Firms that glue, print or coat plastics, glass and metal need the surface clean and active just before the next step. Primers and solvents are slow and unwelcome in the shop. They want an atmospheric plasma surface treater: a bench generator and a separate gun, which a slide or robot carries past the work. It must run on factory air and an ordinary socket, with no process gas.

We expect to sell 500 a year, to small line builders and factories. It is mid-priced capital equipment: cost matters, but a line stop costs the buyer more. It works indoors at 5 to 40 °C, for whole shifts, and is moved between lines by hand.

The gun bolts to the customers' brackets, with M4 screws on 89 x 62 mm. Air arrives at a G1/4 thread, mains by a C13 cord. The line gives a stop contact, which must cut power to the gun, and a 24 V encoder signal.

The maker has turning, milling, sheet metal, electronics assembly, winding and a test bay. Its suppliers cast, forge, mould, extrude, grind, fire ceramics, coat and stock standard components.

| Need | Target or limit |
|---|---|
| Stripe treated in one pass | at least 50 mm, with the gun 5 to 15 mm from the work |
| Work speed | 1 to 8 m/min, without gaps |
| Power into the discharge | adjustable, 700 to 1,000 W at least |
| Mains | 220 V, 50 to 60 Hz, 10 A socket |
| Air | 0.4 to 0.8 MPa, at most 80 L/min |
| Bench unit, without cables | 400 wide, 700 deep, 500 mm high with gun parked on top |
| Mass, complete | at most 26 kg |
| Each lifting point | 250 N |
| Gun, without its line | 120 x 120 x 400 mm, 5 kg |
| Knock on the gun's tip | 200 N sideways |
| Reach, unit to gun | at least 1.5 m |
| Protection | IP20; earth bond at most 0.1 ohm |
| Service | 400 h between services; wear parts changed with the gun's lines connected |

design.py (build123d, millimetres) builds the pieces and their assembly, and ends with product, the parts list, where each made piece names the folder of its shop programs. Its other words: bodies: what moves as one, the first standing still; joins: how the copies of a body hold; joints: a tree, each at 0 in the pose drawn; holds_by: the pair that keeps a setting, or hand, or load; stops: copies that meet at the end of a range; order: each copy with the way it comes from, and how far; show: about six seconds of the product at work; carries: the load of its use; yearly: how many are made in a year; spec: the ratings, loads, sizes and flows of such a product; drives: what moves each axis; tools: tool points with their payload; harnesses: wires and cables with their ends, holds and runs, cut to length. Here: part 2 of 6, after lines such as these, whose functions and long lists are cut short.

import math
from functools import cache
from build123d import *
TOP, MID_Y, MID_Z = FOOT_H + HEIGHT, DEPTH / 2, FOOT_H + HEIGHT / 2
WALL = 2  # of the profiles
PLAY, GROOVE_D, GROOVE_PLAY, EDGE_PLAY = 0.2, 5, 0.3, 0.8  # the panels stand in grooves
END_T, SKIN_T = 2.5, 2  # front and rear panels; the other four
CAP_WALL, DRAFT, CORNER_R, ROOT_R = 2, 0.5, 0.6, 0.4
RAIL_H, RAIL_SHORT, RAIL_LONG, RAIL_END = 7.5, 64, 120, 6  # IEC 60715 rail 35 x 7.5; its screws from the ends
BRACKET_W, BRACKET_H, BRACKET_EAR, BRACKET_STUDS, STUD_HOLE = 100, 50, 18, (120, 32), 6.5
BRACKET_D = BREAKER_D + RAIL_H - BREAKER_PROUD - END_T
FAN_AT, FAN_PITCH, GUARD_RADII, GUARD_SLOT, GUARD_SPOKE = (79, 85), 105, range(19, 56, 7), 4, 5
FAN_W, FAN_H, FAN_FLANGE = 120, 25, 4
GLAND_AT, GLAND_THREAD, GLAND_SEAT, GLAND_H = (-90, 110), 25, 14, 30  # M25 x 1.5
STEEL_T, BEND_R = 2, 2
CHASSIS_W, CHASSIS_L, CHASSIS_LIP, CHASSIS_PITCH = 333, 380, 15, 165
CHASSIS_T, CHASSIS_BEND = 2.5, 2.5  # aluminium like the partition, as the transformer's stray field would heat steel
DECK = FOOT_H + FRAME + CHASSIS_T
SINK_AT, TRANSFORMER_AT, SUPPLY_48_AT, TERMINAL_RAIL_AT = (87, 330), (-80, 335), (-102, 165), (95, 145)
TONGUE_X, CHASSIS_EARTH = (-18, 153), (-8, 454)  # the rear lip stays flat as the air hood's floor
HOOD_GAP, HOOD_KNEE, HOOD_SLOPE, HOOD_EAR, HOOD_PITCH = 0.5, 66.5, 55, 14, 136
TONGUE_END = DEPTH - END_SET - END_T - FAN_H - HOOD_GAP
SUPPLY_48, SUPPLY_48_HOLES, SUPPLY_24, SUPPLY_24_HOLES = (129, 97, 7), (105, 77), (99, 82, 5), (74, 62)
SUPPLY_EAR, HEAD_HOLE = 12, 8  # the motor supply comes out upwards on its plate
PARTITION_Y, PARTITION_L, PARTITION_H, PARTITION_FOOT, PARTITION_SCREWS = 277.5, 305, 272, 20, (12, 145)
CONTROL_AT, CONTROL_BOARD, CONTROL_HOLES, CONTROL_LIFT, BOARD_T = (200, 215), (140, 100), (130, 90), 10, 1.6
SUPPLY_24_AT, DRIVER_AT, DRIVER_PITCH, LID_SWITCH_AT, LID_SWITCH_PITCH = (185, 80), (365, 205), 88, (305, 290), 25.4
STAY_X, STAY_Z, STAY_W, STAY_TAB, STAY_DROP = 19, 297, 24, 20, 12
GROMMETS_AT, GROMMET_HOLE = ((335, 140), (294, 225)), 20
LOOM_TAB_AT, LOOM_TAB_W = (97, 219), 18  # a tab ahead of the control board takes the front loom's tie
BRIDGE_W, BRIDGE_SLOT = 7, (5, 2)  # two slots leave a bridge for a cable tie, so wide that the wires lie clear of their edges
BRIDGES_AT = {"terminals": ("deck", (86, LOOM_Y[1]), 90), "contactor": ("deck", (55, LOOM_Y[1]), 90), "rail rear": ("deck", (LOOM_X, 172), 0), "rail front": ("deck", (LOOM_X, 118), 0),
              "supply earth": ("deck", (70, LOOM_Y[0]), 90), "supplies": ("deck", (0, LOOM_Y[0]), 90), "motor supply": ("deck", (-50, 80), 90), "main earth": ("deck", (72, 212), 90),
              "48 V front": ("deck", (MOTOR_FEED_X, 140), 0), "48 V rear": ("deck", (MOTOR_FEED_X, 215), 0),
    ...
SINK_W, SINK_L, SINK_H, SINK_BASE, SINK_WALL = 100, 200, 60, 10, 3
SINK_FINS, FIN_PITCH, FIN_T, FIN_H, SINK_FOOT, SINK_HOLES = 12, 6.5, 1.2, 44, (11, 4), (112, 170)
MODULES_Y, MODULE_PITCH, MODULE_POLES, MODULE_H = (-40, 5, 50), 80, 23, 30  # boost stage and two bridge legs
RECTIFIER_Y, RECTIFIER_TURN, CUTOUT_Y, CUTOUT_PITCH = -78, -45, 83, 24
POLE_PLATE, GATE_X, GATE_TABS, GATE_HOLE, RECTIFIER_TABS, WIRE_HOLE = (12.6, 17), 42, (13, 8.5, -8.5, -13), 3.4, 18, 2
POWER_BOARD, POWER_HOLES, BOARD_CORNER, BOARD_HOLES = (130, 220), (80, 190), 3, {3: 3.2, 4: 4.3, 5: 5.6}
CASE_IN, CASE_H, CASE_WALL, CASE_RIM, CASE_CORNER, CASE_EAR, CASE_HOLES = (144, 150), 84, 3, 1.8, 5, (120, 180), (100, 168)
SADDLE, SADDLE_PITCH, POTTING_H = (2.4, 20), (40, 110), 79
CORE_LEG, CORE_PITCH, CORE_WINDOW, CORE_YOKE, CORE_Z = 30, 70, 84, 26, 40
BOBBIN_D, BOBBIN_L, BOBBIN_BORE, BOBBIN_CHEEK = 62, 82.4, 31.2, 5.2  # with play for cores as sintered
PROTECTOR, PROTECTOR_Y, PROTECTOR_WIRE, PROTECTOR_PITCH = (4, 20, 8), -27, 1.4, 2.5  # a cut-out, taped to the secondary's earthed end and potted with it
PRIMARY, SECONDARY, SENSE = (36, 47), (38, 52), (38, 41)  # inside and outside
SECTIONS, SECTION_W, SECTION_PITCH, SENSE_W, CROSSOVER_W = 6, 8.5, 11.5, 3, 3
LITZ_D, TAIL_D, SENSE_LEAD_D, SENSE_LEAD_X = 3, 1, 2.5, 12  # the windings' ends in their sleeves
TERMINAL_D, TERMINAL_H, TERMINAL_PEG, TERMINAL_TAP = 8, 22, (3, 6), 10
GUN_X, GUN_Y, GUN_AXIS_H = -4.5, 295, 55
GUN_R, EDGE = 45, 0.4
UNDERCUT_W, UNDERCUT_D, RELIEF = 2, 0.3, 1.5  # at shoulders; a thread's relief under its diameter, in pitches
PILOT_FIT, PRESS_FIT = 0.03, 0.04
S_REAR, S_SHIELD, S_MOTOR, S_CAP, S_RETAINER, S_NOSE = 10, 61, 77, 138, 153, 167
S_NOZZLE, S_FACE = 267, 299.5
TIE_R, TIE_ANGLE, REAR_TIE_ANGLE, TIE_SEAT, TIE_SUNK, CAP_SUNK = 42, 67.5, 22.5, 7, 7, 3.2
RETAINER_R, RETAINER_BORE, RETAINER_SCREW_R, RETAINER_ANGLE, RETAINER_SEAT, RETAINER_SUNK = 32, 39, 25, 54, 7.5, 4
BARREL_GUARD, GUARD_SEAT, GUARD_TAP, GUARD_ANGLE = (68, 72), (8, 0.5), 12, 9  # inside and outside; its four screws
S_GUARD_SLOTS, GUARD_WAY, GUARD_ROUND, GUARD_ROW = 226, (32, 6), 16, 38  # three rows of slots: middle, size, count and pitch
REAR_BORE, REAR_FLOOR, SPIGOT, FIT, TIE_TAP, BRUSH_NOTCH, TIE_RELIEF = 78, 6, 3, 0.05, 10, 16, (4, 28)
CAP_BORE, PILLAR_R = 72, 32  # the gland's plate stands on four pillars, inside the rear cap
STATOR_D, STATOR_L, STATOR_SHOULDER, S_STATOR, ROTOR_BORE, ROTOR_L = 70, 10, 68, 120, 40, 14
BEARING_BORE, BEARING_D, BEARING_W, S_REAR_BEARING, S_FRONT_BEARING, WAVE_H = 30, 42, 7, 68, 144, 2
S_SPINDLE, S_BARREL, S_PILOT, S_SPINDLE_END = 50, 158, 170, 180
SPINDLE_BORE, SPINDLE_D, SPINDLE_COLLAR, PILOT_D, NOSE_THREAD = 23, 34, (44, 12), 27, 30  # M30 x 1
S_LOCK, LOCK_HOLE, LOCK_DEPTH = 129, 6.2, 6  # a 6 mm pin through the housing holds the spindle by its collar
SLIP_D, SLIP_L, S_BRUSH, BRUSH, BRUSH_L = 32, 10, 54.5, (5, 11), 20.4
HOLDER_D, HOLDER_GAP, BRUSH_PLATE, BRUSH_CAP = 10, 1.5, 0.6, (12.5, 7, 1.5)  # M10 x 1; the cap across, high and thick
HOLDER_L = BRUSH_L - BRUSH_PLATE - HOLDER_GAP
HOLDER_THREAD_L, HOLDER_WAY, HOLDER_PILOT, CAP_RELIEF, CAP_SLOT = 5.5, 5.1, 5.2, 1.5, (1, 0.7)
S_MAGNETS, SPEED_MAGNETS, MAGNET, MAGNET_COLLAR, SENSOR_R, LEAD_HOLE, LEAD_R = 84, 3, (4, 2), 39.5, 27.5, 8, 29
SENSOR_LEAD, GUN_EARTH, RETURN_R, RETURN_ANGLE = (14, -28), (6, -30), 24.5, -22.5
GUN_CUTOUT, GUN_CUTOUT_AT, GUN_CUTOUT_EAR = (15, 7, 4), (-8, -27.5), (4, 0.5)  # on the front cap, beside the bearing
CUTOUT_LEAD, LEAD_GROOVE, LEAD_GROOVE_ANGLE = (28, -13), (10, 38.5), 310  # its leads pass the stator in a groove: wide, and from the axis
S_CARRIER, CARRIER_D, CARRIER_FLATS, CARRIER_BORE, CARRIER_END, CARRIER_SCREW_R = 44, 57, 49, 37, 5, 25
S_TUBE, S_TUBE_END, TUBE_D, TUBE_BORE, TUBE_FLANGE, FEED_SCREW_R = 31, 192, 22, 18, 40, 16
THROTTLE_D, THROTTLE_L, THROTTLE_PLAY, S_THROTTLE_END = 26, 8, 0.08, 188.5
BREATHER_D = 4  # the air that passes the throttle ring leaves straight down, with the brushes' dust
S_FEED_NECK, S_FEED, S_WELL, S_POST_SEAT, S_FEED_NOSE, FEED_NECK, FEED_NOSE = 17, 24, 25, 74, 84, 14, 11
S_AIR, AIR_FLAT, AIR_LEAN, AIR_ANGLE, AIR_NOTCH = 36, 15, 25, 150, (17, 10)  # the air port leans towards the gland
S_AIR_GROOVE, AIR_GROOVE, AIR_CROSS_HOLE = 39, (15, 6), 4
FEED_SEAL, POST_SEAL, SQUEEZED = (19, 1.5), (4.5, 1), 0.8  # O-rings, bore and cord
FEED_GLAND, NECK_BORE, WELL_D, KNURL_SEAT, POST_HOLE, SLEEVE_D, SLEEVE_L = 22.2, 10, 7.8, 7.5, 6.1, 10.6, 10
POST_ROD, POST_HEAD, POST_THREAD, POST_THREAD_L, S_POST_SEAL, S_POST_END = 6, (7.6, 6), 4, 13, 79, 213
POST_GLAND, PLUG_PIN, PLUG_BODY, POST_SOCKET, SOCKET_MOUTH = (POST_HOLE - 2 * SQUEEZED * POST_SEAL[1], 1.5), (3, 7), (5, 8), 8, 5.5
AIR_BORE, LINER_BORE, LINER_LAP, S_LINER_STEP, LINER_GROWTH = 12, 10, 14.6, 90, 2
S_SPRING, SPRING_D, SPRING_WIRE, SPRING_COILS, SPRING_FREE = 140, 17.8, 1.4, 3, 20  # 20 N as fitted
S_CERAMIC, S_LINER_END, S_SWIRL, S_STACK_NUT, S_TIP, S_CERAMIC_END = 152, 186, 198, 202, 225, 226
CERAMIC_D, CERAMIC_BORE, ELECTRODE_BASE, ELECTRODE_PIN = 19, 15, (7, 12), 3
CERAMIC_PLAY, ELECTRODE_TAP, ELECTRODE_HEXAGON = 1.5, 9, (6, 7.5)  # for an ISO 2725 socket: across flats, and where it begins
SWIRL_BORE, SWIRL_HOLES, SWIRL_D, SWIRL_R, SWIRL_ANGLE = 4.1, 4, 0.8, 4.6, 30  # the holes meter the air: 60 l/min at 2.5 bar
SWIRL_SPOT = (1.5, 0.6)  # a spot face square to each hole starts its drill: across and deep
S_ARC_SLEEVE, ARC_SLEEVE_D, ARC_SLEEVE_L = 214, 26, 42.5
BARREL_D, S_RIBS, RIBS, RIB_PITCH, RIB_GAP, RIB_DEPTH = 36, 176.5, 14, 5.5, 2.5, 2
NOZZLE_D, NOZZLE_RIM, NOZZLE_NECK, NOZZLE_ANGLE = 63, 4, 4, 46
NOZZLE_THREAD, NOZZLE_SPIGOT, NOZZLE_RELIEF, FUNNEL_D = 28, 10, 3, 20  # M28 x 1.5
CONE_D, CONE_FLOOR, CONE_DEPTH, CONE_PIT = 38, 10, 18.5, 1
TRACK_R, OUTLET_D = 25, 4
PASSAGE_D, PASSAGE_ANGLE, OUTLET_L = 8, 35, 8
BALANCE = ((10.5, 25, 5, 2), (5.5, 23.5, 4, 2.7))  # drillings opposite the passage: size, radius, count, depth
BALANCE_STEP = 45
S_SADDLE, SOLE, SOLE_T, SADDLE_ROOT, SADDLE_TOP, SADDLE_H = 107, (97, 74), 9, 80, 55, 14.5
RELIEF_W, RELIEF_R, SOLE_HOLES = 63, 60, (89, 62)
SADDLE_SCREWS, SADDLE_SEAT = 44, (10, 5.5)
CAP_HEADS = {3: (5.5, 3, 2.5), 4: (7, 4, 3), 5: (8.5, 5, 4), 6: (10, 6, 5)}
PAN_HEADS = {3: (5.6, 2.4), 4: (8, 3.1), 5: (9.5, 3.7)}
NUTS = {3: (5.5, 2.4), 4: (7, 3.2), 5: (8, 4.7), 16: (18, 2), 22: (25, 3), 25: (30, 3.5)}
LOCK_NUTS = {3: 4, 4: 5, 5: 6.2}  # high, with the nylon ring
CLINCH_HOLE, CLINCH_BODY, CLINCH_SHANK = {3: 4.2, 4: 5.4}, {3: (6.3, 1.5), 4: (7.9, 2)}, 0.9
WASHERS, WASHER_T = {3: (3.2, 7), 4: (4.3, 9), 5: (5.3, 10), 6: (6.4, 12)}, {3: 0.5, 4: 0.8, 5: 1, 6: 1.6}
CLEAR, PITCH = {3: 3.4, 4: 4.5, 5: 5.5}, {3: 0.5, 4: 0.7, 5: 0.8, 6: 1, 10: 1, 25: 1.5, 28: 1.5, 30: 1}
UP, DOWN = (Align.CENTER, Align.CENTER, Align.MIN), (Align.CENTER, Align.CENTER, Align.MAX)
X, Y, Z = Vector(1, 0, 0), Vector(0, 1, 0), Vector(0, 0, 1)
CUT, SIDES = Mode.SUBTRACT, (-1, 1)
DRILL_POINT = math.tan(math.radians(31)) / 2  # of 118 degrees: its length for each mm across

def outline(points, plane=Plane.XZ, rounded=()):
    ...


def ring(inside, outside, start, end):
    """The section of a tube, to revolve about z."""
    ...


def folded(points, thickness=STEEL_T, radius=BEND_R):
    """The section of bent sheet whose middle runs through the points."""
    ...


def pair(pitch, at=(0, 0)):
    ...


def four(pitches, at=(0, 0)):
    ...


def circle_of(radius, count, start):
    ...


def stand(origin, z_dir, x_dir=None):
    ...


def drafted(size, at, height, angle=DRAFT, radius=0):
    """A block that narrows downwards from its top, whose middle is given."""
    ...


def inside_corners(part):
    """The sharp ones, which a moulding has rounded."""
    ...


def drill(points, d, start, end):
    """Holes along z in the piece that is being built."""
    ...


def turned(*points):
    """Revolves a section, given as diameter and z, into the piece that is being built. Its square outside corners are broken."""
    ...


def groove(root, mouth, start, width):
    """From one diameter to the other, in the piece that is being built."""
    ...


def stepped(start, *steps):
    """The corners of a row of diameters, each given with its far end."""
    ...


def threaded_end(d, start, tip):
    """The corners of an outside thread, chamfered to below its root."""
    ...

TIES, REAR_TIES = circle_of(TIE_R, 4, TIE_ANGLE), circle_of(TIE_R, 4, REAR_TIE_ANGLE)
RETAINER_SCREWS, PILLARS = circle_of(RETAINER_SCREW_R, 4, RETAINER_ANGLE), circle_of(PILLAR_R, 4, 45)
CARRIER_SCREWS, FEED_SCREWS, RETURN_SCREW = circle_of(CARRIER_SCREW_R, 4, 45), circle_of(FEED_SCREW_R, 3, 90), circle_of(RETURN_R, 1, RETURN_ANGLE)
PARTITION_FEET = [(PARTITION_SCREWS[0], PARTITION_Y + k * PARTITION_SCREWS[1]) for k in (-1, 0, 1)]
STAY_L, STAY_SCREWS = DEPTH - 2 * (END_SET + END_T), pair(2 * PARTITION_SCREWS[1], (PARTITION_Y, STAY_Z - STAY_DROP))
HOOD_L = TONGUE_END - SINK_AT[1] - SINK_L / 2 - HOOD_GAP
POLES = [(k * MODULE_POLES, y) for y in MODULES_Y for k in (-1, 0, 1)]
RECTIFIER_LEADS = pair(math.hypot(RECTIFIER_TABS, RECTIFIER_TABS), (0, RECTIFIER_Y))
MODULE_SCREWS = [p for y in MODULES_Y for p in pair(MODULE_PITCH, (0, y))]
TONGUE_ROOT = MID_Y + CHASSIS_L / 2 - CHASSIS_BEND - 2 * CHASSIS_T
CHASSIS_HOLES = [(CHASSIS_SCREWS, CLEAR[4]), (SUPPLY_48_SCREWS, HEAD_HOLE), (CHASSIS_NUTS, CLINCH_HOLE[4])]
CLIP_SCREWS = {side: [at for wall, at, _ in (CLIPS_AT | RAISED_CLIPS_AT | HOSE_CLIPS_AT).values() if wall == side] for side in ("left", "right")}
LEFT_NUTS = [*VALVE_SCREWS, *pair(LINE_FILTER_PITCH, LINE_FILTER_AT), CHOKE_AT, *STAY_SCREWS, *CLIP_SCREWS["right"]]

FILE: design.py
RIGHT_NUTS = [*pair(DRIVER_PITCH, DRIVER_AT), *pair(LID_SWITCH_PITCH, LID_SWITCH_AT), *CLIP_SCREWS["left"]]
PARTITION_HOLES = [(four(SUPPLY_24_HOLES, SUPPLY_24_AT), CLEAR[3]), (GROMMETS_AT, GROMMET_HOLE),
                   (LEFT_NUTS + RIGHT_NUTS, CLINCH_HOLE[4]), (four(CONTROL_HOLES, CONTROL_AT), CLINCH_HOLE[3])]


def tie_slots(origin, *walls):
    with BuildSketch() as slots, Locations(*[Location(Vector(at) - origin, turn) for wall, at, turn in BRIDGES_AT.values() if wall in walls]):
        with Locations(*pair(BRIDGE_W + BRIDGE_SLOT[1])):
            SlotOverall(*BRIDGE_SLOT, rotation=90)
    return slots.sketch


def chassis_slots():
    return tie_slots((0, MID_Y), "deck")


def partition_slots():
    return tie_slots((PARTITION_Y, DECK), "left", "right")


def loom_tab():
    y, z = LOOM_TAB_AT[0] - PARTITION_Y, LOOM_TAB_AT[1] - DECK
    with BuildSketch() as tab:
        SlotCenterPoint((-PARTITION_L / 2, z), (y, z), LOOM_TAB_W)
    return tab.sketch


def lip_notch():
    """Ends the rear lip beside the tongue, with a relief for the bend."""
    with BuildSketch() as notch, Locations((TONGUE_X[0] - 2 * STEEL_T, TONGUE_ROOT - MID_Y)):
        Rectangle(CHASSIS_W, 2 * CHASSIS_LIP, align=Align.MIN)
    return notch.sketch


def chassis_tongue():
    with BuildSketch() as tongue:
        with Locations((TONGUE_X[0], TONGUE_ROOT - MID_Y)):
            Rectangle(TONGUE_X[1] - TONGUE_X[0], TONGUE_END - TONGUE_ROOT, align=Align.MIN)
        fillet(tongue.vertices().group_by(Axis.Y)[-1], BEND_R)
    return tongue.sketch


def make_chassis():
    """About the middle of its upper face."""
    half, mid = (CHASSIS_L - CHASSIS_T) / 2, -CHASSIS_T / 2
    with BuildPart() as chassis:
        section = folded([(-half, CHASSIS_LIP - CHASSIS_T), (-half, mid), (half, mid), (half, CHASSIS_LIP - CHASSIS_T)], CHASSIS_T, CHASSIS_BEND)
        extrude(section.rotate(Axis.Z, 90), CHASSIS_W / 2, both=True)
        extrude(lip_notch(), CHASSIS_LIP, both=True, mode=CUT)
        extrude(chassis_tongue(), -CHASSIS_T)
        extrude(chassis_slots(), -CHASSIS_T, mode=CUT)
        for places, d in CHASSIS_HOLES:
            drill([(x, y - MID_Y) for x, y in places], d, -CHASSIS_T, 0)
    return chassis.part


def make_partition():
    """Its left face lies on x = 0 and its foot on z = 0."""
    mid = STEEL_T / 2
    with BuildPart() as partition:
        extrude(folded([(mid, PARTITION_H), (mid, mid), (PARTITION_FOOT, mid)]), PARTITION_L / 2, both=True)
        drill([(x, y - PARTITION_Y) for x, y in PARTITION_FEET], CLEAR[4], 0, STEEL_T)
        extrude(Plane.YZ * loom_tab(), STEEL_T)
        with BuildSketch(Plane.YZ):
            add(partition_slots())
            for places, d in PARTITION_HOLES:
                with Locations(*[(y - PARTITION_Y, z - DECK) for y, z in places]):
                    Circle(d / 2)
        extrude(amount=STEEL_T, mode=CUT)
    return partition.part


def make_partition_stay():
    """Ties the partition's top to the front and rear panels, over whose studs it drops. Its upper face lies on z = 0."""
    half, mid, tab = (STAY_L - STEEL_T) / 2, -STEEL_T / 2, 1.5 * STEEL_T
    with BuildPart() as stay:
        section = folded([(-half, -STAY_TAB), (-half, mid), (half, mid), (half, -STAY_TAB)])
        extrude(Pos(STAY_X, 0) * section.rotate(Axis.Z, 90), STAY_W / 2, both=True)
        with BuildSketch(Plane.XZ), Locations((STAY_X, -STAY_TAB)):
            SlotCenterToCenter(2 * (STAY_TAB - STAY_DROP), STUD_HOLE, rotation=90)
        extrude(amount=STAY_L, both=True, mode=CUT)
        for y, _ in STAY_SCREWS:
            extrude(Pos(0, y - MID_Y) * folded([(tab, -STAY_TAB), (tab, mid), (STAY_X, mid)]), STAY_TAB / 2, both=True)
            with Locations(stand((tab, y - MID_Y, -STAY_DROP), X)):
                Cylinder(CLEAR[5] / 2, STEEL_T, mode=CUT)
    return stay.part


def make_supply_plate():
    with BuildPart() as plate:
        with BuildSketch():
            RectangleRounded(SUPPLY_48[0] + 2 * SUPPLY_EAR, SUPPLY_48[1], BOARD_CORNER)
        extrude(amount=-SKIN_T)
        drill(four(SUPPLY_48_HOLES), CLEAR[3], -SKIN_T, 0)
        drill(pair(SUPPLY_48[0] + SUPPLY_EAR), CLEAR[4], -SKIN_T, 0)
    return plate.part


def hat_section(width, depth, ear):
    """Its ears lie on z = 0, and the inside of its crown a depth below."""
    end, leg, mid = width / 2 + ear, (width - STEEL_T) / 2, STEEL_T / 2
    return folded([(-end, -mid), (-leg, -mid), (-leg, -depth - mid), (leg, -depth - mid), (leg, -mid), (end, -mid)])


def make_breaker_bracket():
    with BuildPart() as bracket:
        extrude(hat_section(BRACKET_W, BRACKET_D, BRACKET_EAR), BRACKET_H / 2, both=True)
        drill(four(BRACKET_STUDS), STUD_HOLE, -STEEL_T, 0)
        drill(pair(RAIL_SHORT - 2 * RAIL_END), CLINCH_HOLE[4], -BRACKET_D - STEEL_T, -BRACKET_D)
    return bracket.part


# The hood's roof rises along this plane's y, from the knee over its apron. Its folds end at the fan, its flat a little further on
HOOD_ROOF = Plane(Pos(0, -HOOD_L / 2, HOOD_KNEE) * Rot(HOOD_SLOPE, 0, 0))
FOLD_R = BEND_R + STEEL_T
FOLD_END, ROOF_END = ((HOOD_L + depth * HOOD_ROOF.z_dir.Y) / HOOD_ROOF.y_dir.Y for depth in (FOLD_R, STEEL_T))
HOOD_WALL = [*[HOOD_ROOF.from_local_coords((0, y, -FOLD_R)) for y in (-FOLD_R * math.tan(math.radians(HOOD_SLOPE)), FOLD_END)],
             *[Vector(0, -s * HOOD_L / 2, FOLD_R) for s in SIDES]]
HOOD_WINDOW = (SINK_AT[0] - SINK_W / 2 + SINK_WALL - FAN_AT[0], SINK_H - SINK_BASE)  # the tunnel's upper left corner


def make_air_hood():
    """A funnel from the heatsink's tunnel to the fan's whole face, so that this draws through the fins. It also keeps fingers from the blades."""
    half, mid = FAN_W / 2, STEEL_T / 2
    with BuildSketch(Plane.YZ) as apron:
        with BuildLine():
            knee, end = (HOOD_ROOF.from_local_coords((0, y, -mid)) for y in (mid * math.tan(math.radians(45 - HOOD_SLOPE / 2)), ROOF_END))
            FilletPolyline((knee.Y, HOOD_GAP), (knee.Y, knee.Z), (end.Y, end.Z), radius=BEND_R + mid)
        trace(line_width=STEEL_T)
    with BuildPart() as hood:
        extrude(outline([(p.Y, p.Z) for p in HOOD_WALL], Plane.YZ.offset(half - mid)), mid, both=True)
        extrude(folded([(half - mid, 2 * FOLD_R), (half - mid, mid), (half + HOOD_EAR, mid)]), HOOD_L / 2, both=True)
        with BuildSketch(Plane(HOOD_ROOF.from_local_coords((half - FOLD_R, FOLD_END, -FOLD_R)), X, -HOOD_ROOF.y_dir)):
            Circle(FOLD_R)
            Circle(BEND_R, mode=CUT)
            Rectangle(FOLD_R, FOLD_R, align=Align.MIN, mode=Mode.INTERSECT)
        extrude(amount=FOLD_END - FOLD_R)
        mirror(about=Plane.YZ)
        extrude(apron.sketch, half - FOLD_R, both=True)
        with Locations((HOOD_WINDOW[0], -HOOD_L / 2, 0)):
            Box(half - FOLD_R - HOOD_WINDOW[0], STEEL_T, HOOD_WINDOW[1], align=Align.MIN, mode=CUT)
        drill(pair(HOOD_PITCH), CLEAR[4], 0, STEEL_T)
    return hood.part


SINK_THREADS = {"power modules": (MODULE_SCREWS, 6), "rectifier": ([(0, RECTIFIER_Y)], 5), "standoffs": (four(POWER_HOLES), 4),
                "thermal switch": (pair(CUTOUT_PITCH, (0, CUTOUT_Y)), 3)}


def sink_section(stock=0):
    low, under = (Align.CENTER, Align.MIN), SINK_H - SINK_BASE
    with BuildSketch(Plane.XZ) as section:
        Rectangle(SINK_W, SINK_H + stock, align=low)
        Rectangle(SINK_W + 2 * SINK_FOOT[0], SINK_FOOT[1], align=low)
        Rectangle(SINK_W - 2 * SINK_WALL, under, align=low, mode=CUT)
        with Locations((0, under - (FIN_H - FIN_T) / 2)), GridLocations(FIN_PITCH, 0, SINK_FINS, 1):
            SlotOverall(FIN_H + FIN_T, FIN_T, rotation=90)
    return section.sketch


def make_heatsink():
    with BuildPart() as sink:
        extrude(sink_section(), SINK_L / 2, both=True)
        drill(four(SINK_HOLES), CLEAR[4], 0, SINK_FOOT[1])
        for places, d in SINK_THREADS.values():
            drill(places, d, SINK_H - SINK_BASE, SINK_H)  # tapped through, between the fins
    return sink.part


def make_power_board():
    with BuildPart() as board:
        with BuildSketch():
            RectangleRounded(*POWER_BOARD, BOARD_CORNER)
        extrude(amount=BOARD_T)
        drill(four(POWER_HOLES), BOARD_HOLES[4], 0, BOARD_T)
        drill(POLES, BOARD_HOLES[5], 0, BOARD_T)
        drill([(GATE_X, y + tab) for y in MODULES_Y for tab in GATE_TABS], GATE_HOLE, 0, BOARD_T)
        drill(RECTIFIER_LEADS, WIRE_HOLE, 0, BOARD_T)
    return board.part


def make_control_board():
    with BuildPart() as board:
        with BuildSketch():
            RectangleRounded(*CONTROL_BOARD, BOARD_CORNER)
        extrude(amount=BOARD_T)
        drill(four(CONTROL_HOLES), BOARD_HOLES[3], 0, BOARD_T)
    return board.part


# ======== High-voltage transformer
WINDING_L = BOBBIN_L - 2 * BOBBIN_CHEEK
SECTION_PLACES, SENSE_PLACE = [(WINDING_L - SECTION_W) / 2 - k * SECTION_PITCH for k in reversed(range(SECTIONS))], (SENSE_W - WINDING_L) / 2
# Each winding's diameters, width and place; the sense coil lies at the earthed end
PRIMARY_ROOMS, SECONDARY_ROOMS = [(PRIMARY, WINDING_L, 0)], [(SENSE, SENSE_W, SENSE_PLACE), *[(SECONDARY, SECTION_W, z) for z in SECTION_PLACES]]
SECONDARY_LEG, PRIMARY_LEG = (stand((s * CORE_PITCH / 2, 0, CORE_Z), Y, Z) for s in SIDES)
CORE_HALVES = [stand((0, 0, CORE_Z), Y * s, X) for s in SIDES]
TERMINALS = four((CORE_PITCH, BOBBIN_L - BOBBIN_CHEEK))  # earthed end, high voltage, and the primary's two
TERMINAL_Z = CORE_Z + BOBBIN_D / 2
TERMINAL_TOP = TERMINAL_Z + TERMINAL_H
# The windings' ends rise to their posts, the sense lead out of the resin: size, place, and the heights of both ends
TAILS = [(d, (x, math.copysign(WINDING_L / 2 - d / 2 - PLAY, y)), CORE_Z + root / 2, TERMINAL_Z + 1)
         for (x, y), d, root in zip(TERMINALS[1:], (TAIL_D, LITZ_D, LITZ_D), (SECONDARY[1], PRIMARY[1], PRIMARY[1]))]
SENSE_LEAD = (SENSE_LEAD_D, (SENSE_LEAD_X - CORE_PITCH / 2, SENSE_PLACE), CORE_Z + math.sqrt((SENSE[1] / 2) ** 2 - SENSE_LEAD_X ** 2), POTTING_H)
PROTECTOR_AT = ((BOBBIN_D - CORE_PITCH + PROTECTOR[0]) / 2 - EDGE, PROTECTOR_Y, CORE_Z)
PROTECTOR_LEADS = [(PROTECTOR_WIRE, (PROTECTOR_AT[0], SENSE_PLACE - s * PROTECTOR_PITCH / 2), CORE_Z + PROTECTOR[2] / 2, POTTING_H) for s in SIDES]
# From the earthed post to a foil on the core's yoke
CORE_EARTH = (Vector(-CORE_PITCH / 2, -CORE_WINDOW / 2, TERMINAL_Z + 2), Vector(-CORE_PITCH / 2, -(CORE_WINDOW + CORE_YOKE) / 2, CORE_Z + CORE_LEG / 2))

# In the crossover slot: from the earthed post to the first section's start, and from each section's end to the next one's start
CROSSOVERS = [(Vector(-CORE_PITCH / 2, *start), Vector(-CORE_PITCH / 2, y - SECTION_W / 2, CORE_Z + SECONDARY[0] / 2 + 2 * TAIL_D))
              for y, start in zip(SECTION_PLACES, [(TAIL_D - WINDING_L / 2, TERMINAL_Z + 1), *[(y + SECTION_W / 2, CORE_Z + SECONDARY[1] / 2 - TAIL_D) for y in SECTION_PLACES]])]


def case_room():
    with BuildPart() as room:
        add(drafted(CASE_IN, (0, 0, CASE_H), CASE_H - CASE_WALL, 2 * DRAFT, CASE_CORNER))
        with BuildSketch(Plane.XY.offset(CASE_WALL)), Locations(*four(SADDLE_PITCH)):  # ribs that carry the yokes
            Rectangle(*SADDLE)
        extrude(amount=CORE_Z - CORE_LEG / 2 - CASE_WALL, taper=2 * DRAFT, mode=CUT)
        fillet(room.edges().group_by(Axis.Z)[0], 2 * CORNER_R)
    return room.part


def make_transformer_case():
    with BuildPart() as case:
        add(drafted([v + 2 * CASE_RIM for v in CASE_IN], (0, 0, CASE_H), CASE_H, -DRAFT, CASE_CORNER + CASE_RIM))
        with BuildSketch():
            RectangleRounded(*CASE_EAR, 2 * CASE_WALL)
        extrude(amount=CASE_WALL)
        fillet([edge for edge in inside_corners(case.part) if edge.length > CASE_EAR[0] / 2], CASE_WALL / 2)  # the ears' roots
        add(case_room(), mode=CUT)
        drill(four(CASE_HOLES), CLEAR[4], 0, CASE_WALL)
    return case.part


def make_ferrite_core():
    with BuildPart() as core:
        with Locations(*pair(CORE_PITCH)):
            Cylinder(CORE_LEG / 2, CORE_WINDOW / 2, align=UP)
        with BuildSketch(Plane.XY.offset(CORE_WINDOW / 2)):
            SlotCenterToCenter(CORE_PITCH, CORE_LEG)
        extrude(amount=CORE_YOKE)
    return core.part


def spool(rooms, wound=False):
    """A cylinder a little shorter than the core's window, with grooves down to the windings' inside or outside."""
    with BuildPart() as body:
        Cylinder(BOBBIN_D / 2, BOBBIN_L, rotation=(0, 0, 180))
        for diameters, width, z in rooms:
            groove(diameters[wound], BOBBIN_D + 2, z - width / 2, width)
    return body.part


def crossover_slot():
    """Through the walls between the secondary's grooves."""
    with BuildPart() as slot, Locations(*[(SECONDARY[0] / 2 + 1, 0, z - SECTION_PITCH / 2) for z in SECTION_PLACES]):
        Box(BOBBIN_D / 2, CROSSOVER_W, SECTION_PITCH - SECTION_W, align=(Align.MIN, Align.CENTER, Align.CENTER))
    return slot.part


def bobbin(rooms):
    with BuildPart() as body:
        add(spool(rooms))
        Cylinder(BOBBIN_BORE / 2, BOBBIN_L, mode=CUT)
        chamfer(body.edges().group_by(Axis.Z)[0] + body.edges().group_by(Axis.Z)[-1], EDGE)
        with Locations(*[stand((BOBBIN_D / 2, 0, s * (BOBBIN_L - BOBBIN_CHEEK) / 2), X) for s in SIDES]):
            Cylinder(TERMINAL_PEG[0] / 2, TERMINAL_PEG[1] + 1, align=DOWN, mode=CUT)
    return body.part


def make_primary_bobbin():
    return bobbin(PRIMARY_ROOMS)


def make_secondary_bobbin():
    with BuildPart() as body:
        add(bobbin(SECONDARY_ROOMS))
        add(crossover_slot(), mode=CUT)
    return body.part


def make_primary_coil():
    with BuildPart() as coil:
        revolve(ring(*PRIMARY, -WINDING_L / 2, WINDING_L / 2), Axis.Z)
    return coil.part


def make_secondary_coil():
    with BuildPart() as coil:
        revolve(ring(*SECONDARY, -SECTION_W / 2, SECTION_W / 2), Axis.Z)
    return coil.part


def make_sense_coil():
    with BuildPart() as coil:
        revolve(ring(*SENSE, -SENSE_W / 2, SENSE_W / 2), Axis.Z)
    return coil.part


def make_terminal_post():
    with BuildPart() as post:
        Cylinder(TERMINAL_D / 2, TERMINAL_H, align=UP)
        fillet(post.edges().filter_by(GeomType.CIRCLE), 0.8)  # against corona
        Cylinder((TERMINAL_PEG[0] - FIT) / 2, TERMINAL_PEG[1], align=DOWN)
        chamfer(post.edges().group_by(Axis.Z)[0], EDGE)
        drill([(0, 0)], 4, TERMINAL_H - TERMINAL_TAP, TERMINAL_H)
    return post.part


def make_winding_protector():
    with BuildPart() as protector:
        Box(*PROTECTOR)
        with Locations(stand((-(BOBBIN_D + PROTECTOR[0]) / 2 + EDGE, 0, 0), Y, Z)):  # its sleeve beds on the bobbin's rims
            Cylinder(BOBBIN_D / 2, PROTECTOR[1], mode=CUT)
    return protector.part


def make_potting():
    with BuildPart() as secondary:
        add(spool(SECONDARY_ROOMS, wound=True))
        add(crossover_slot(), mode=CUT)
    with BuildPart() as resin:
        add(case_room())
        split(bisect_by=Plane.XY.offset(POTTING_H), keep=Keep.BOTTOM)
        with Locations(*CORE_HALVES):
            add(make_ferrite_core(), mode=CUT)
        with Locations(PRIMARY_LEG):
            add(spool(PRIMARY_ROOMS, wound=True), mode=CUT)
        with Locations(SECONDARY_LEG):
            add(secondary.part, mode=CUT)
        with Locations(PROTECTOR_AT):
            add(make_winding_protector(), mode=CUT)
        drill(TERMINALS, TERMINAL_PEG[0], TERMINAL_Z - 1, POTTING_H)
        drill(TERMINALS, TERMINAL_D, TERMINAL_Z - 0.5, POTTING_H)
        for d, at, start, end in [*TAILS, SENSE_LEAD, *PROTECTOR_LEADS]:
            drill([at], d, start - d, end)
        for start, end in [*CROSSOVERS, CORE_EARTH]:
            with Locations(stand((start + end) / 2, end - start)):
                Cylinder(TAIL_D / 2, (end - start).length + 2 * TAIL_D, mode=CUT)
    return resin.part


# ======== Gun: fixed pieces. Each lies along z from its own rear seat
GUN_D, S_ELECTRODE, PILLAR_L = 2 * GUN_R, S_STACK_NUT + NUTS[POST_THREAD][1], S_SHIELD - REAR_FLOOR
SADDLE_HOLES = [(0, s * SADDLE_SCREWS / 2) for s in SIDES]
GUARD_SEATS = [stand((x, y, (S_NOSE - S_RETAINER) / 2), (x, y, 0)) for x, y in circle_of(BARREL_GUARD[1] / 2 - GUARD_SEAT[1], 4, GUARD_ANGLE)]
AIR_PORT = stand((0, -AIR_FLAT, S_AIR), -Y, -Z) * Rot(0, AIR_LEAN, 0)
TUBE_PORT, FEED_NOTCH = (Pos(0, 0, -station) * AIR_PORT for station in (S_TUBE, S_FEED))
SWIRL_PLACES = [Rot(0, 0, 360 * k / SWIRL_HOLES) * Pos(SWIRL_R, 0, (S_STACK_NUT - S_SWIRL) / 2) * Rot(SWIRL_ANGLE, 0, 0) for k in range(SWIRL_HOLES)]
SWIRL_SPOTS = [place * Pos(0, 0, SWIRL_SPOT[1] - (S_STACK_NUT - S_SWIRL) / 2 / math.cos(math.radians(SWIRL_ANGLE))) for place in SWIRL_PLACES]


def make_rear_cap():
    """With the rear housing it slides back over gland and conduit, which lays the brush caps bare."""
    with BuildPart() as cap:
        turned(*stepped(0, (GUN_D, S_REAR), (REAR_BORE - 2 * FIT, S_REAR + WALL), (CAP_BORE, 0)))
        drill(REAR_TIES, CLEAR[3], 0, S_REAR)
        drill(REAR_TIES, TIE_SEAT, 0, TIE_SUNK)
    return cap.part


def make_gland_plate():
    """Stays on the end shield when the gun is opened, so that no line is pulled."""
    with BuildPart() as plate:
        turned(*stepped(0, (CAP_BORE - PLAY, REAR_FLOOR), (GLAND_THREAD, 0)))
        drill(PILLARS, CLEAR[3], 0, REAR_FLOOR)
    return plate.part


def make_rear_housing():
    length = S_SHIELD - S_REAR
    with BuildPart() as housing:
        turned((GUN_D, 0), (GUN_D, length), (REAR_BORE, length), (REAR_BORE, 0))
        drill(REAR_TIES, CLEAR[3], 0, length)
        drill(REAR_TIES, TIE_RELIEF[0], 0, TIE_RELIEF[1])
        with Locations(stand((0, 0, S_BRUSH - S_REAR), -Y)):  # under the carrier's breather
            Cylinder(BREATHER_D / 2, GUN_D, align=UP, mode=CUT)
    return housing.part


def make_end_shield():
    length = S_MOTOR - S_SHIELD
    end = length + SPIGOT
    with BuildPart() as shield:  # its spigots centre both housings
        turned(*stepped(-WALL, (REAR_BORE - 2 * FIT, 0), (GUN_D, length), (STATOR_D, end)), (BEARING_D + 1, end),
               *stepped(end - 1.5, (BEARING_D, 0), (REAR_BORE - 2 * SPIGOT, -WALL)))
        Box(GUN_D, BRUSH_NOTCH, WALL, align=DOWN, mode=CUT)
        drill(TIES, CLEAR[3], 0, length)
        drill(TIES, TIE_SEAT, -WALL, TIE_SUNK)
        drill(REAR_TIES + CARRIER_SCREWS + PILLARS, 3, 0, TIE_TAP)
        drill([GUN_EARTH], 4, 0, TIE_TAP)
        drill([(0, LEAD_R)], LEAD_HOLE, 0, end)
        drill([SENSOR_LEAD, CUTOUT_LEAD], CLEAR[3], 0, end)
        drill([(0, -SENSOR_R)], 3, end - TIE_TAP, end)
    return shield.part


def make_motor_housing():
    length = S_CAP - S_MOTOR
    with BuildPart() as housing:
        turned((GUN_D, length), (GUN_D, 0), *stepped(0, (STATOR_D + FIT, S_STATOR - S_MOTOR), (STATOR_SHOULDER, length)))
        groove(STATOR_D + 2 * UNDERCUT_D, STATOR_D, S_STATOR - S_MOTOR, -UNDERCUT_W)
        drill(TIES, 3, 0, TIE_TAP)
        drill(TIES, 3, length - TIE_TAP, length)
        with Locations(Rot(0, 0, LEAD_GROOVE_ANGLE)):  # for the cut-out's leads
            Box(*LEAD_GROOVE[::-1], length, align=(Align.MIN, Align.CENTER, Align.MIN), mode=CUT)
        with Locations(*[stand((0, 0, S_SADDLE - S_MOTOR + y), -Y) for _, y in SADDLE_HOLES]):
            Cylinder(2.5, GUN_D, align=UP, mode=CUT)
        with Locations(stand((0, 0, S_LOCK - S_MOTOR), X)):  # for the lock pin
            Cylinder(LOCK_HOLE / 2, GUN_D, align=UP, mode=CUT)
    return housing.part


def make_front_cap():
    length = S_RETAINER - S_CAP
    with BuildPart() as cap:
        turned(*stepped(-SPIGOT, (STATOR_SHOULDER - FIT, 0), (GUN_D, length)), *stepped(length, (BEARING_D, S_FRONT_BEARING - S_CAP), (RETAINER_BORE, -SPIGOT)))
        drill(TIES, CLEAR[3], 0, length)
        drill(TIES, TIE_SEAT, length - CAP_SUNK, length)
        drill(RETAINER_SCREWS, 4, -SPIGOT, length)
        drill([GUN_CUTOUT_AT], 3, -SPIGOT, TIE_TAP - SPIGOT)
    return cap.part


def make_retainer():
    length, reach = S_NOSE - S_RETAINER, S_FRONT_BEARING + BEARING_W - S_RETAINER
    with BuildPart() as retainer:
        turned(*stepped(reach, (BEARING_D - FIT, 0), (2 * RETAINER_R, length - 1)), (2 * RETAINER_R - 2, length),
               (RETAINER_BORE + 2, length), (RETAINER_BORE, length - 1), (RETAINER_BORE, reach))
        drill(RETAINER_SCREWS, CLEAR[4], 0, length)
        drill(RETAINER_SCREWS, RETAINER_SEAT, length - RETAINER_SUNK, length)
        with Locations(*GUARD_SEATS):  # M4, for the barrel guard
            Cylinder(2, GUARD_TAP, align=DOWN, mode=CUT)
    return retainer.part


def make_barrel_guard():
    """Keeps hands off barrel and nozzle, and slides off over them. Its slots let the barrel's ribs cool."""
    inside, outside = BARREL_GUARD
    seat, middle, end = (s - S_RETAINER for s in (S_NOSE, S_GUARD_SLOTS, S_FACE))
    with BuildPart() as slot:
        with BuildSketch(Plane.YZ.offset(RETAINER_R)):
            SlotOverall(*GUARD_WAY, rotation=90)
        extrude(amount=GUN_R - RETAINER_R)
    with BuildPart() as guard:
        turned(*stepped(0, (outside, end), (inside, seat), (2 * RETAINER_R + FIT, 0)))
        with Locations(*[(0, 0, middle + k * GUARD_ROW) for k in (-1, 0, 1)]), PolarLocations(0, GUARD_ROUND):
            add(slot.part, mode=CUT)
        with Locations(*GUARD_SEATS):
            Cylinder(CLEAR[4] / 2, GUARD_TAP, align=DOWN, mode=CUT)
            Cylinder(GUARD_SEAT[0] / 2, GUARD_TAP, align=UP, mode=CUT)
    return guard.part


def foot_section():
    half = [(SOLE[0] / 2, 0), (SOLE[0] / 2, SOLE_T), (SADDLE_ROOT / 2, SOLE_T), (SADDLE_TOP / 2, SADDLE_H)]
    with BuildSketch() as reliefs:
        Rectangle(RELIEF_W, 2 * SOLE_T)
        with Locations((0, GUN_AXIS_H)):
            Circle(RELIEF_R, mode=CUT)
        fillet(reliefs.vertices().group_by(Axis.Y)[-1], EDGE)
    with BuildSketch(Plane.XZ) as section:
        Polygon(*half, *[(-x, z) for x, z in reversed(half)], align=None)
        with Locations((0, GUN_AXIS_H)):
            Circle(GUN_R, mode=CUT)
        add(reliefs.sketch, mode=CUT)
    return section.sketch


def make_gun_foot():
    """Stands on z = 0; the gun's axis runs along y."""
    with BuildPart() as foot:
        extrude(foot_section(), SOLE[1] / 2, both=True)
        drill(four(SOLE_HOLES), 4, 0, SOLE_T)  # M4, for the user's bracket or robot
        drill(SADDLE_HOLES, CLEAR[5], 0, SADDLE_H)
        drill(SADDLE_HOLES, SADDLE_SEAT[0], 0, SADDLE_SEAT[1])
    return foot.part


def make_tube_carrier():
    length, reach = S_SHIELD - S_CARRIER, S_REAR_BEARING - WAVE_H - S_CARRIER
    with BuildPart() as carrier:
        turned(*stepped(0, (CARRIER_D, length), (BEARING_D - FIT, reach)), *stepped(reach, (CARRIER_BORE, CARRIER_END), (SPINDLE_BORE, 0)))
        Box(2 * CARRIER_D, CARRIER_FLATS, 4 * length, mode=Mode.INTERSECT)  # the motor's leads pass a flat
        drill(CARRIER_SCREWS, CLEAR[3], 0, length)
        drill(FEED_SCREWS, 3, 0, CARRIER_END)
        drill(RETURN_SCREW, 4, 0, TIE_TAP)
        with Locations(stand((0, 0, S_BRUSH - S_CARRIER), X)):
            Cylinder(HOLDER_D / 2, 2 * CARRIER_D, mode=CUT)
        with Locations(stand((0, 0, S_BRUSH - S_CARRIER), -Y)):
            Cylinder(BREATHER_D / 2, CARRIER_D, align=UP, mode=CUT)
    return carrier.part


def make_brush_holder():
    seat, grip = HOLDER_D + PRESS_FIT, (CARRIER_D - SLIP_D) / 2 - HOLDER_GAP
    with BuildPart() as holder:
        turned((seat - 0.5, 0), (seat, 1), (seat, grip), *threaded_end(HOLDER_D, grip, HOLDER_L), (HOLDER_PILOT, HOLDER_L), (HOLDER_PILOT, 0))
        Box(HOLDER_WAY, HOLDER_WAY, HOLDER_L, align=UP, mode=CUT)
    return holder.part


def make_brush_cap():
    """The inside of its floor lies on z = 0."""
    d, height, floor = BRUSH_CAP
    with BuildPart() as cap:
        turned((0, 0), *stepped(0, (HOLDER_D, floor - height), (d, floor)), (0, floor))
        groove(HOLDER_D + UNDERCUT_D, 0, 0, -CAP_RELIEF)
        with Locations((0, 0, floor)):
            Box(2 * d, *CAP_SLOT, align=DOWN, mode=CUT)
    return cap.part


def make_fixed_tube():
    flange, end, socket = (s - S_TUBE for s in (S_CARRIER, S_TUBE_END, S_CERAMIC - CERAMIC_PLAY))
    seat, d = flange + CARRIER_END, TUBE_D - THROTTLE_PLAY
    with BuildPart() as tube:
        turned(*stepped(0, (TUBE_FLANGE, flange), (SPINDLE_BORE - PILOT_FIT, seat)), (d, seat + 2), (d, end),
               *stepped(end, (CERAMIC_D, socket), (TUBE_BORE, SQUEEZED * FEED_SEAL[1]), (FEED_GLAND, 0)))
        drill(FEED_SCREWS, CLEAR[3], 0, flange)
        with Locations(TUBE_PORT):  # M5, on a flat
            Box(2 * flange, TUBE_FLANGE, AIR_FLAT, align=UP, mode=CUT)
            Cylinder(2.5, AIR_FLAT, align=DOWN, mode=CUT)
    return tube.part


def make_liner():
    """Laps far into the ceramic, where it is free to grow. The air comes in by a groove and two holes."""
    (root, width), (port, step, shoulder, end) = AIR_GROOVE, (s - S_TUBE for s in (S_AIR_GROOVE, S_LINER_STEP, S_SPRING, S_LINER_END))
    with BuildPart() as liner:
        turned(*stepped(0, (TUBE_BORE - 2 * FIT, shoulder), (LINER_LAP, end)), (LINER_BORE, end),
               (LINER_BORE, step + (AIR_BORE - LINER_BORE) * DRILL_POINT), (AIR_BORE, step), (AIR_BORE, 0))
        groove(root, TUBE_BORE, port - width / 2, width)
        with Locations(stand((0, 0, port), X)):
            Cylinder(AIR_CROSS_HOLE / 2, TUBE_BORE, mode=CUT)
    return liner.part


def make_sleeve_spring():
    """Keeps the ceramic against the swirl ring and the liner against the feed block, warm or cold."""
    with BuildPart() as spring:
        revolve(ring(SPRING_D - 2 * SPRING_WIRE, SPRING_D, 0, S_CERAMIC - S_SPRING), Axis.Z)
    return spring.part


def make_feed_block():
    """The cable plugs into the post at the bottom of a well in its nose, far from the earthed screws and from the liner's holes."""
    neck, well, seat, face, end = (s - S_FEED for s in (S_FEED_NECK, S_WELL, S_POST_SEAT, S_TUBE, S_FEED_NOSE))
    with BuildPart() as block:
        turned((0, well), *stepped(well, (NECK_BORE, neck), (FEED_NECK, 0), (TUBE_FLANGE, face), (FEED_NOSE, end)), (0, end))
        for d, depth in ((WELL_D, seat - POST_HEAD[1]), (KNURL_SEAT, seat), (POST_HOLE, end)):
            add(drilled(d, depth), rotation=(180, 0, 0), mode=CUT)
        drill(FEED_SCREWS, CLEAR[3], 0, face)
        with Locations(FEED_NOTCH):  # the air tube's way to its elbow
            Box(*AIR_NOTCH, AIR_FLAT, align=(Align.MIN, Align.CENTER, Align.MIN), mode=CUT)
    return block.part


def make_conductor_post():
    """Its head's rim is knurled, and keeps it from turning. The stack nut starts on 3 mm of thread before the sleeve spring bears."""
    (d, height), (root, width) = POST_HEAD, POST_GLAND
    seal, shoulder, end = (s - S_POST_SEAT for s in (S_POST_SEAL, S_SWIRL, S_POST_END))
    with BuildPart() as post:
        turned((0, -height), (d, -height), *[(size, (KNURL_SEAT - size) * DRILL_POINT) for size in (d, 0)])
        revolve(outline([(size / 2, z) for size, z in [(0, 0), *stepped(0, (POST_ROD, shoulder)), *threaded_end(POST_THREAD, shoulder, end), (0, end)]]), Axis.Z)
        groove(root, d, seal - width / 2, width)
        with Locations(stand((0, 0, -height), -Z)):  # for the cable's plug, with a lead-in wider than its float in the well
            add(drilled(PLUG_PIN[0], POST_SOCKET), mode=CUT)
            Cone(0, SOCKET_MOUTH / 2, SOCKET_MOUTH / 2, align=DOWN, mode=CUT)
    return post.part


def make_ceramic_sleeve():
    lap, seat, end = (s - S_CERAMIC for s in (S_LINER_END + LINER_GROWTH, S_SWIRL, S_CERAMIC_END))
    with BuildPart() as sleeve:
        turned(*stepped(0, (CERAMIC_BORE, lap), (AIR_BORE, seat), (CERAMIC_BORE, end), (CERAMIC_D - FIT, 0)))
    return sleeve.part


def make_swirl_ring():
    length, d = S_STACK_NUT - S_SWIRL, CERAMIC_BORE - 3 * FIT
    with BuildPart() as swirl:
        turned(*stepped(0, (d, length), (0, 0)))
        drill([(0, 0)], SWIRL_BORE, 0, length)
        with Locations(*SWIRL_PLACES):
            Cylinder(SWIRL_D / 2, 2 * length, mode=CUT)
        with Locations(*SWIRL_SPOTS):
            Cylinder(SWIRL_SPOT[0] / 2, length, align=DOWN, mode=CUT)
    return swirl.part


def make_electrode():
    """Locks against the stack nut, which keeps swirl ring, ceramic and spring in place while it is changed."""
    (d, base), (across, start), tip = ELECTRODE_BASE, ELECTRODE_HEXAGON, S_TIP - S_ELECTRODE
    with BuildPart() as electrode:
        turned((0, 0), (d, 0), (d, base), (ELECTRODE_PIN, base + 3), (ELECTRODE_PIN, tip - 2), (2 * EDGE, tip), (0, tip))
        drill([(0, 0)], POST_THREAD, 0, ELECTRODE_TAP)
        with Locations((0, 0, start)), PolarLocations((across + d) / 2, 6):
            Box(d, d, base, align=UP, mode=CUT)
    return electrode.part


# ======== Gun: turning pieces
S_ROTOR, S_NUT, JOURNAL = S_STATOR - (STATOR_L + ROTOR_L) / 2, S_FRONT_BEARING + BEARING_W, BEARING_BORE + 0.015  # 30 k6, at its upper limit
OUTLET = Location((-TRACK_R, 0, S_FACE - S_NOZZLE), (0, 180 - PASSAGE_ANGLE, 0))
MAGNET_SEATS = [stand((x, y, S_MAGNETS - S_SPINDLE), (x, y, 0)) for x, y in circle_of(MAGNET_COLLAR / 2 - MAGNET[1] - PLAY, SPEED_MAGNETS, 270)]
LOCK_SEATS = [stand((x, y, S_LOCK - S_SPINDLE), (x, y, 0)) for x, y in circle_of(SPINDLE_COLLAR[0] / 2 - LOCK_DEPTH, 4, 0)]
BALANCE_HOLES = [(d, depth, circle_of(radius, 360 // BALANCE_STEP, -BALANCE_STEP * (count - 1) / 2)[:count]) for d, radius, count, depth in BALANCE]


def make_spindle():
    slip, rear, magnets, rotor, front, nut, pilot, end = (s - S_SPINDLE for s in (
        S_SPINDLE + SLIP_L, S_REAR_BEARING + BEARING_W, S_MAGNETS - MAGNET[0], S_ROTOR, S_FRONT_BEARING, S_NUT, S_PILOT, S_SPINDLE_END))
    collar = rotor + ROTOR_L
    with BuildPart() as spindle:
        turned(*stepped(0, (PILOT_D + PRESS_FIT, slip), (JOURNAL, rear), (SPINDLE_D, magnets), (MAGNET_COLLAR, rotor - 1)),
               *stepped(rotor, (ROTOR_BORE - PILOT_FIT, collar), (SPINDLE_COLLAR[0], collar + SPINDLE_COLLAR[1]), (SPINDLE_D, front), (JOURNAL, nut)),
               *threaded_end(NOSE_THREAD, nut, pilot), *stepped(pilot, (PILOT_D - PILOT_FIT, end), (SPINDLE_BORE, 0)))
        for d, shoulder, way in ((PILOT_D, slip, -1), (BEARING_BORE, rear, -1), (ROTOR_BORE, collar, -1), (BEARING_BORE, front, 1), (PILOT_D, pilot, 1)):
            groove(d - 2 * UNDERCUT_D, d + 1, shoulder, way * UNDERCUT_W)
        groove(NOSE_THREAD - RELIEF * PITCH[NOSE_THREAD], SPINDLE_D, nut - 0.5, UNDERCUT_W)
        with Locations(*MAGNET_SEATS):
            Cylinder(MAGNET[0] / 2 + FIT, 2 * MAGNET[1], align=UP, mode=CUT)
        with Locations(*LOCK_SEATS):
            Cylinder(LOCK_HOLE / 2, 2 * LOCK_DEPTH, align=UP, mode=CUT)
    return spindle.part


def make_slip_ring():
    with BuildPart() as slip:
        turned(*stepped(0, (SLIP_D, SLIP_L), (PILOT_D, 0)))
    return slip.part


def make_throttle_ring():
    """Floats between spindle and barrel, so that it follows the fixed tube."""
    with BuildPart() as throttle:
        turned(*stepped(0, (THROTTLE_D, THROTTLE_L), (TUBE_D, 0)))
    return throttle.part


def make_ring_nut():
    """Clamps the front bearing's inner ring, and is the barrel's seat."""
    length = S_BARREL - S_NUT
    with BuildPart() as nut:
        turned((SPINDLE_D, 0), *stepped(1, (BARREL_D, length), (NOSE_THREAD, 0)))
        Box(SPINDLE_D, 2 * BARREL_D, 2 * length, mode=Mode.INTERSECT)  # spanner flats
    return nut.part


def make_barrel():
    length = S_NOZZLE - S_BARREL
    pilot, chamber, socket = S_PILOT + UNDERCUT_W - S_BARREL, S_THROTTLE_END - S_BARREL, length - NOZZLE_SPIGOT - NOZZLE_RELIEF
    with BuildPart() as barrel:  # threads, pilot and arc chamber
        turned(*stepped(0, (NOSE_THREAD, pilot), (PILOT_D, chamber), (SPINDLE_BORE, S_ARC_SLEEVE - S_BARREL), (ARC_SLEEVE_D, socket), (NOZZLE_THREAD, length), (BARREL_D, 0)))
        groove(NOSE_THREAD + UNDERCUT_D, 0, pilot, -UNDERCUT_W)
        groove(NOZZLE_THREAD + UNDERCUT_D, 0, socket, NOZZLE_RELIEF)
        for k in range(RIBS):
            groove(BARREL_D - 2 * RIB_DEPTH, GUN_D, S_RIBS - S_BARREL + k * RIB_PITCH, RIB_GAP)
    return barrel.part


def make_arc_sleeve():
    """Lines the barrel from behind the electrode's tip to the nozzle, so that the arc strikes and runs on stainless steel."""
    seat = ARC_SLEEVE_D + PRESS_FIT
    with BuildPart() as sleeve:
        turned((seat - 0.5, 0), *stepped(1, (seat, ARC_SLEEVE_L), (SPINDLE_BORE, 0)))
    return sleeve.part


def drilled(d, depth):
    """The room that a 118 degree drill leaves below z = 0."""
    with BuildPart() as hole:
        revolve(outline([(0, 0), (d / 2, 0), (d / 2, -depth), (0, -depth - d * DRILL_POINT)]), Axis.Z)
    return hole.part


def make_nozzle():
    face = S_FACE - S_NOZZLE
    with BuildPart() as nozzle:
        turned((0, face - CONE_DEPTH), (CONE_FLOOR, face - CONE_DEPTH), (CONE_D, face), (NOZZLE_D, face), (NOZZLE_D, face - NOZZLE_RIM), (BARREL_D, NOZZLE_NECK),
               (BARREL_D, 0), *threaded_end(NOZZLE_THREAD, 0, -NOZZLE_SPIGOT), (FUNNEL_D, -NOZZLE_SPIGOT), (0, FUNNEL_D / 2 - NOZZLE_SPIGOT))
        groove(NOZZLE_THREAD - RELIEF * PITCH[NOZZLE_THREAD], BARREL_D, 0, -NOZZLE_RELIEF)
        with Locations((0, 0, face - CONE_DEPTH)):
            add(drilled(CONE_FLOOR, CONE_PIT), mode=CUT)
        for d, depth, places in BALANCE_HOLES:
            with Locations(*[(x, y, face) for x, y in places]):
                add(drilled(d, depth), mode=CUT)
        with Locations(OUTLET):  # the inclined passage, drilled from behind
            Cylinder(OUTLET_D / 2, 3 * OUTLET_L, mode=CUT)
            with Locations((0, 0, NOZZLE_D)):
                add(drilled(PASSAGE_D, NOZZLE_D - OUTLET_L), mode=CUT)
    return nozzle.part


# ======== Bought parts: fasteners and seals
def hexagon(across, plane=Plane.XY):
    with BuildSketch(plane) as sketch:
        RegularPolygon(across / 2, 6, major_radius=False)
    return sketch.sketch


@cache
def make_cap_screw(d, length):
    head, height, key = CAP_HEADS[d]
    with BuildPart() as screw:
        Cylinder(head / 2, height, align=UP)
        Cylinder(d / 2, length, align=DOWN)
        chamfer(screw.edges().group_by(Axis.Z)[0] + screw.edges().group_by(Axis.Z)[-1], d / 10)
        extrude(hexagon(key, Plane.XY.offset(height)), -0.55 * height, mode=CUT)
    return screw.part

@cache
def make_pan_screw(d, length):
    head, height = PAN_HEADS[d]
    with BuildPart() as screw:
        Cylinder(head / 2, height, align=UP)
        fillet(screw.edges().group_by(Axis.Z)[-1], 0.55 * height)
        Cylinder(d / 2, length, align=DOWN)
        chamfer(screw.edges().group_by(Axis.Z)[0], d / 10)
        with Locations((0, 0, height)), PolarLocations(0, 2, angular_range=180):
            Box(d, d / 5, height, mode=CUT)
    return screw.part


@cache
def make_nut(d):
    with BuildPart() as nut:
        extrude(hexagon(NUTS[d][0]), NUTS[d][1])
        Hole(d / 2)
    return nut.part


@cache
def make_lock_nut(d):
    across, height = NUTS[d]
    with BuildPart() as nut:
        extrude(hexagon(across), height)
        with Locations((0, 0, height)):
            Cone(0.47 * across, 0.4 * across, LOCK_NUTS[d] - height, align=UP)
        Hole(d / 2)
    return nut.part


@cache
def make_clinch_nut(d):
    with BuildPart() as nut:
        revolve(ring(d, CLINCH_HOLE[d], -CLINCH_SHANK, 0), Axis.Z)
        revolve(ring(d, CLINCH_BODY[d][0], 0, CLINCH_BODY[d][1]), Axis.Z)
    return nut.part


@cache
def make_washer(d):
    with BuildPart() as washer:
        revolve(ring(*WASHERS[d], 0, WASHER_T[d]), Axis.Z)
    return washer.part
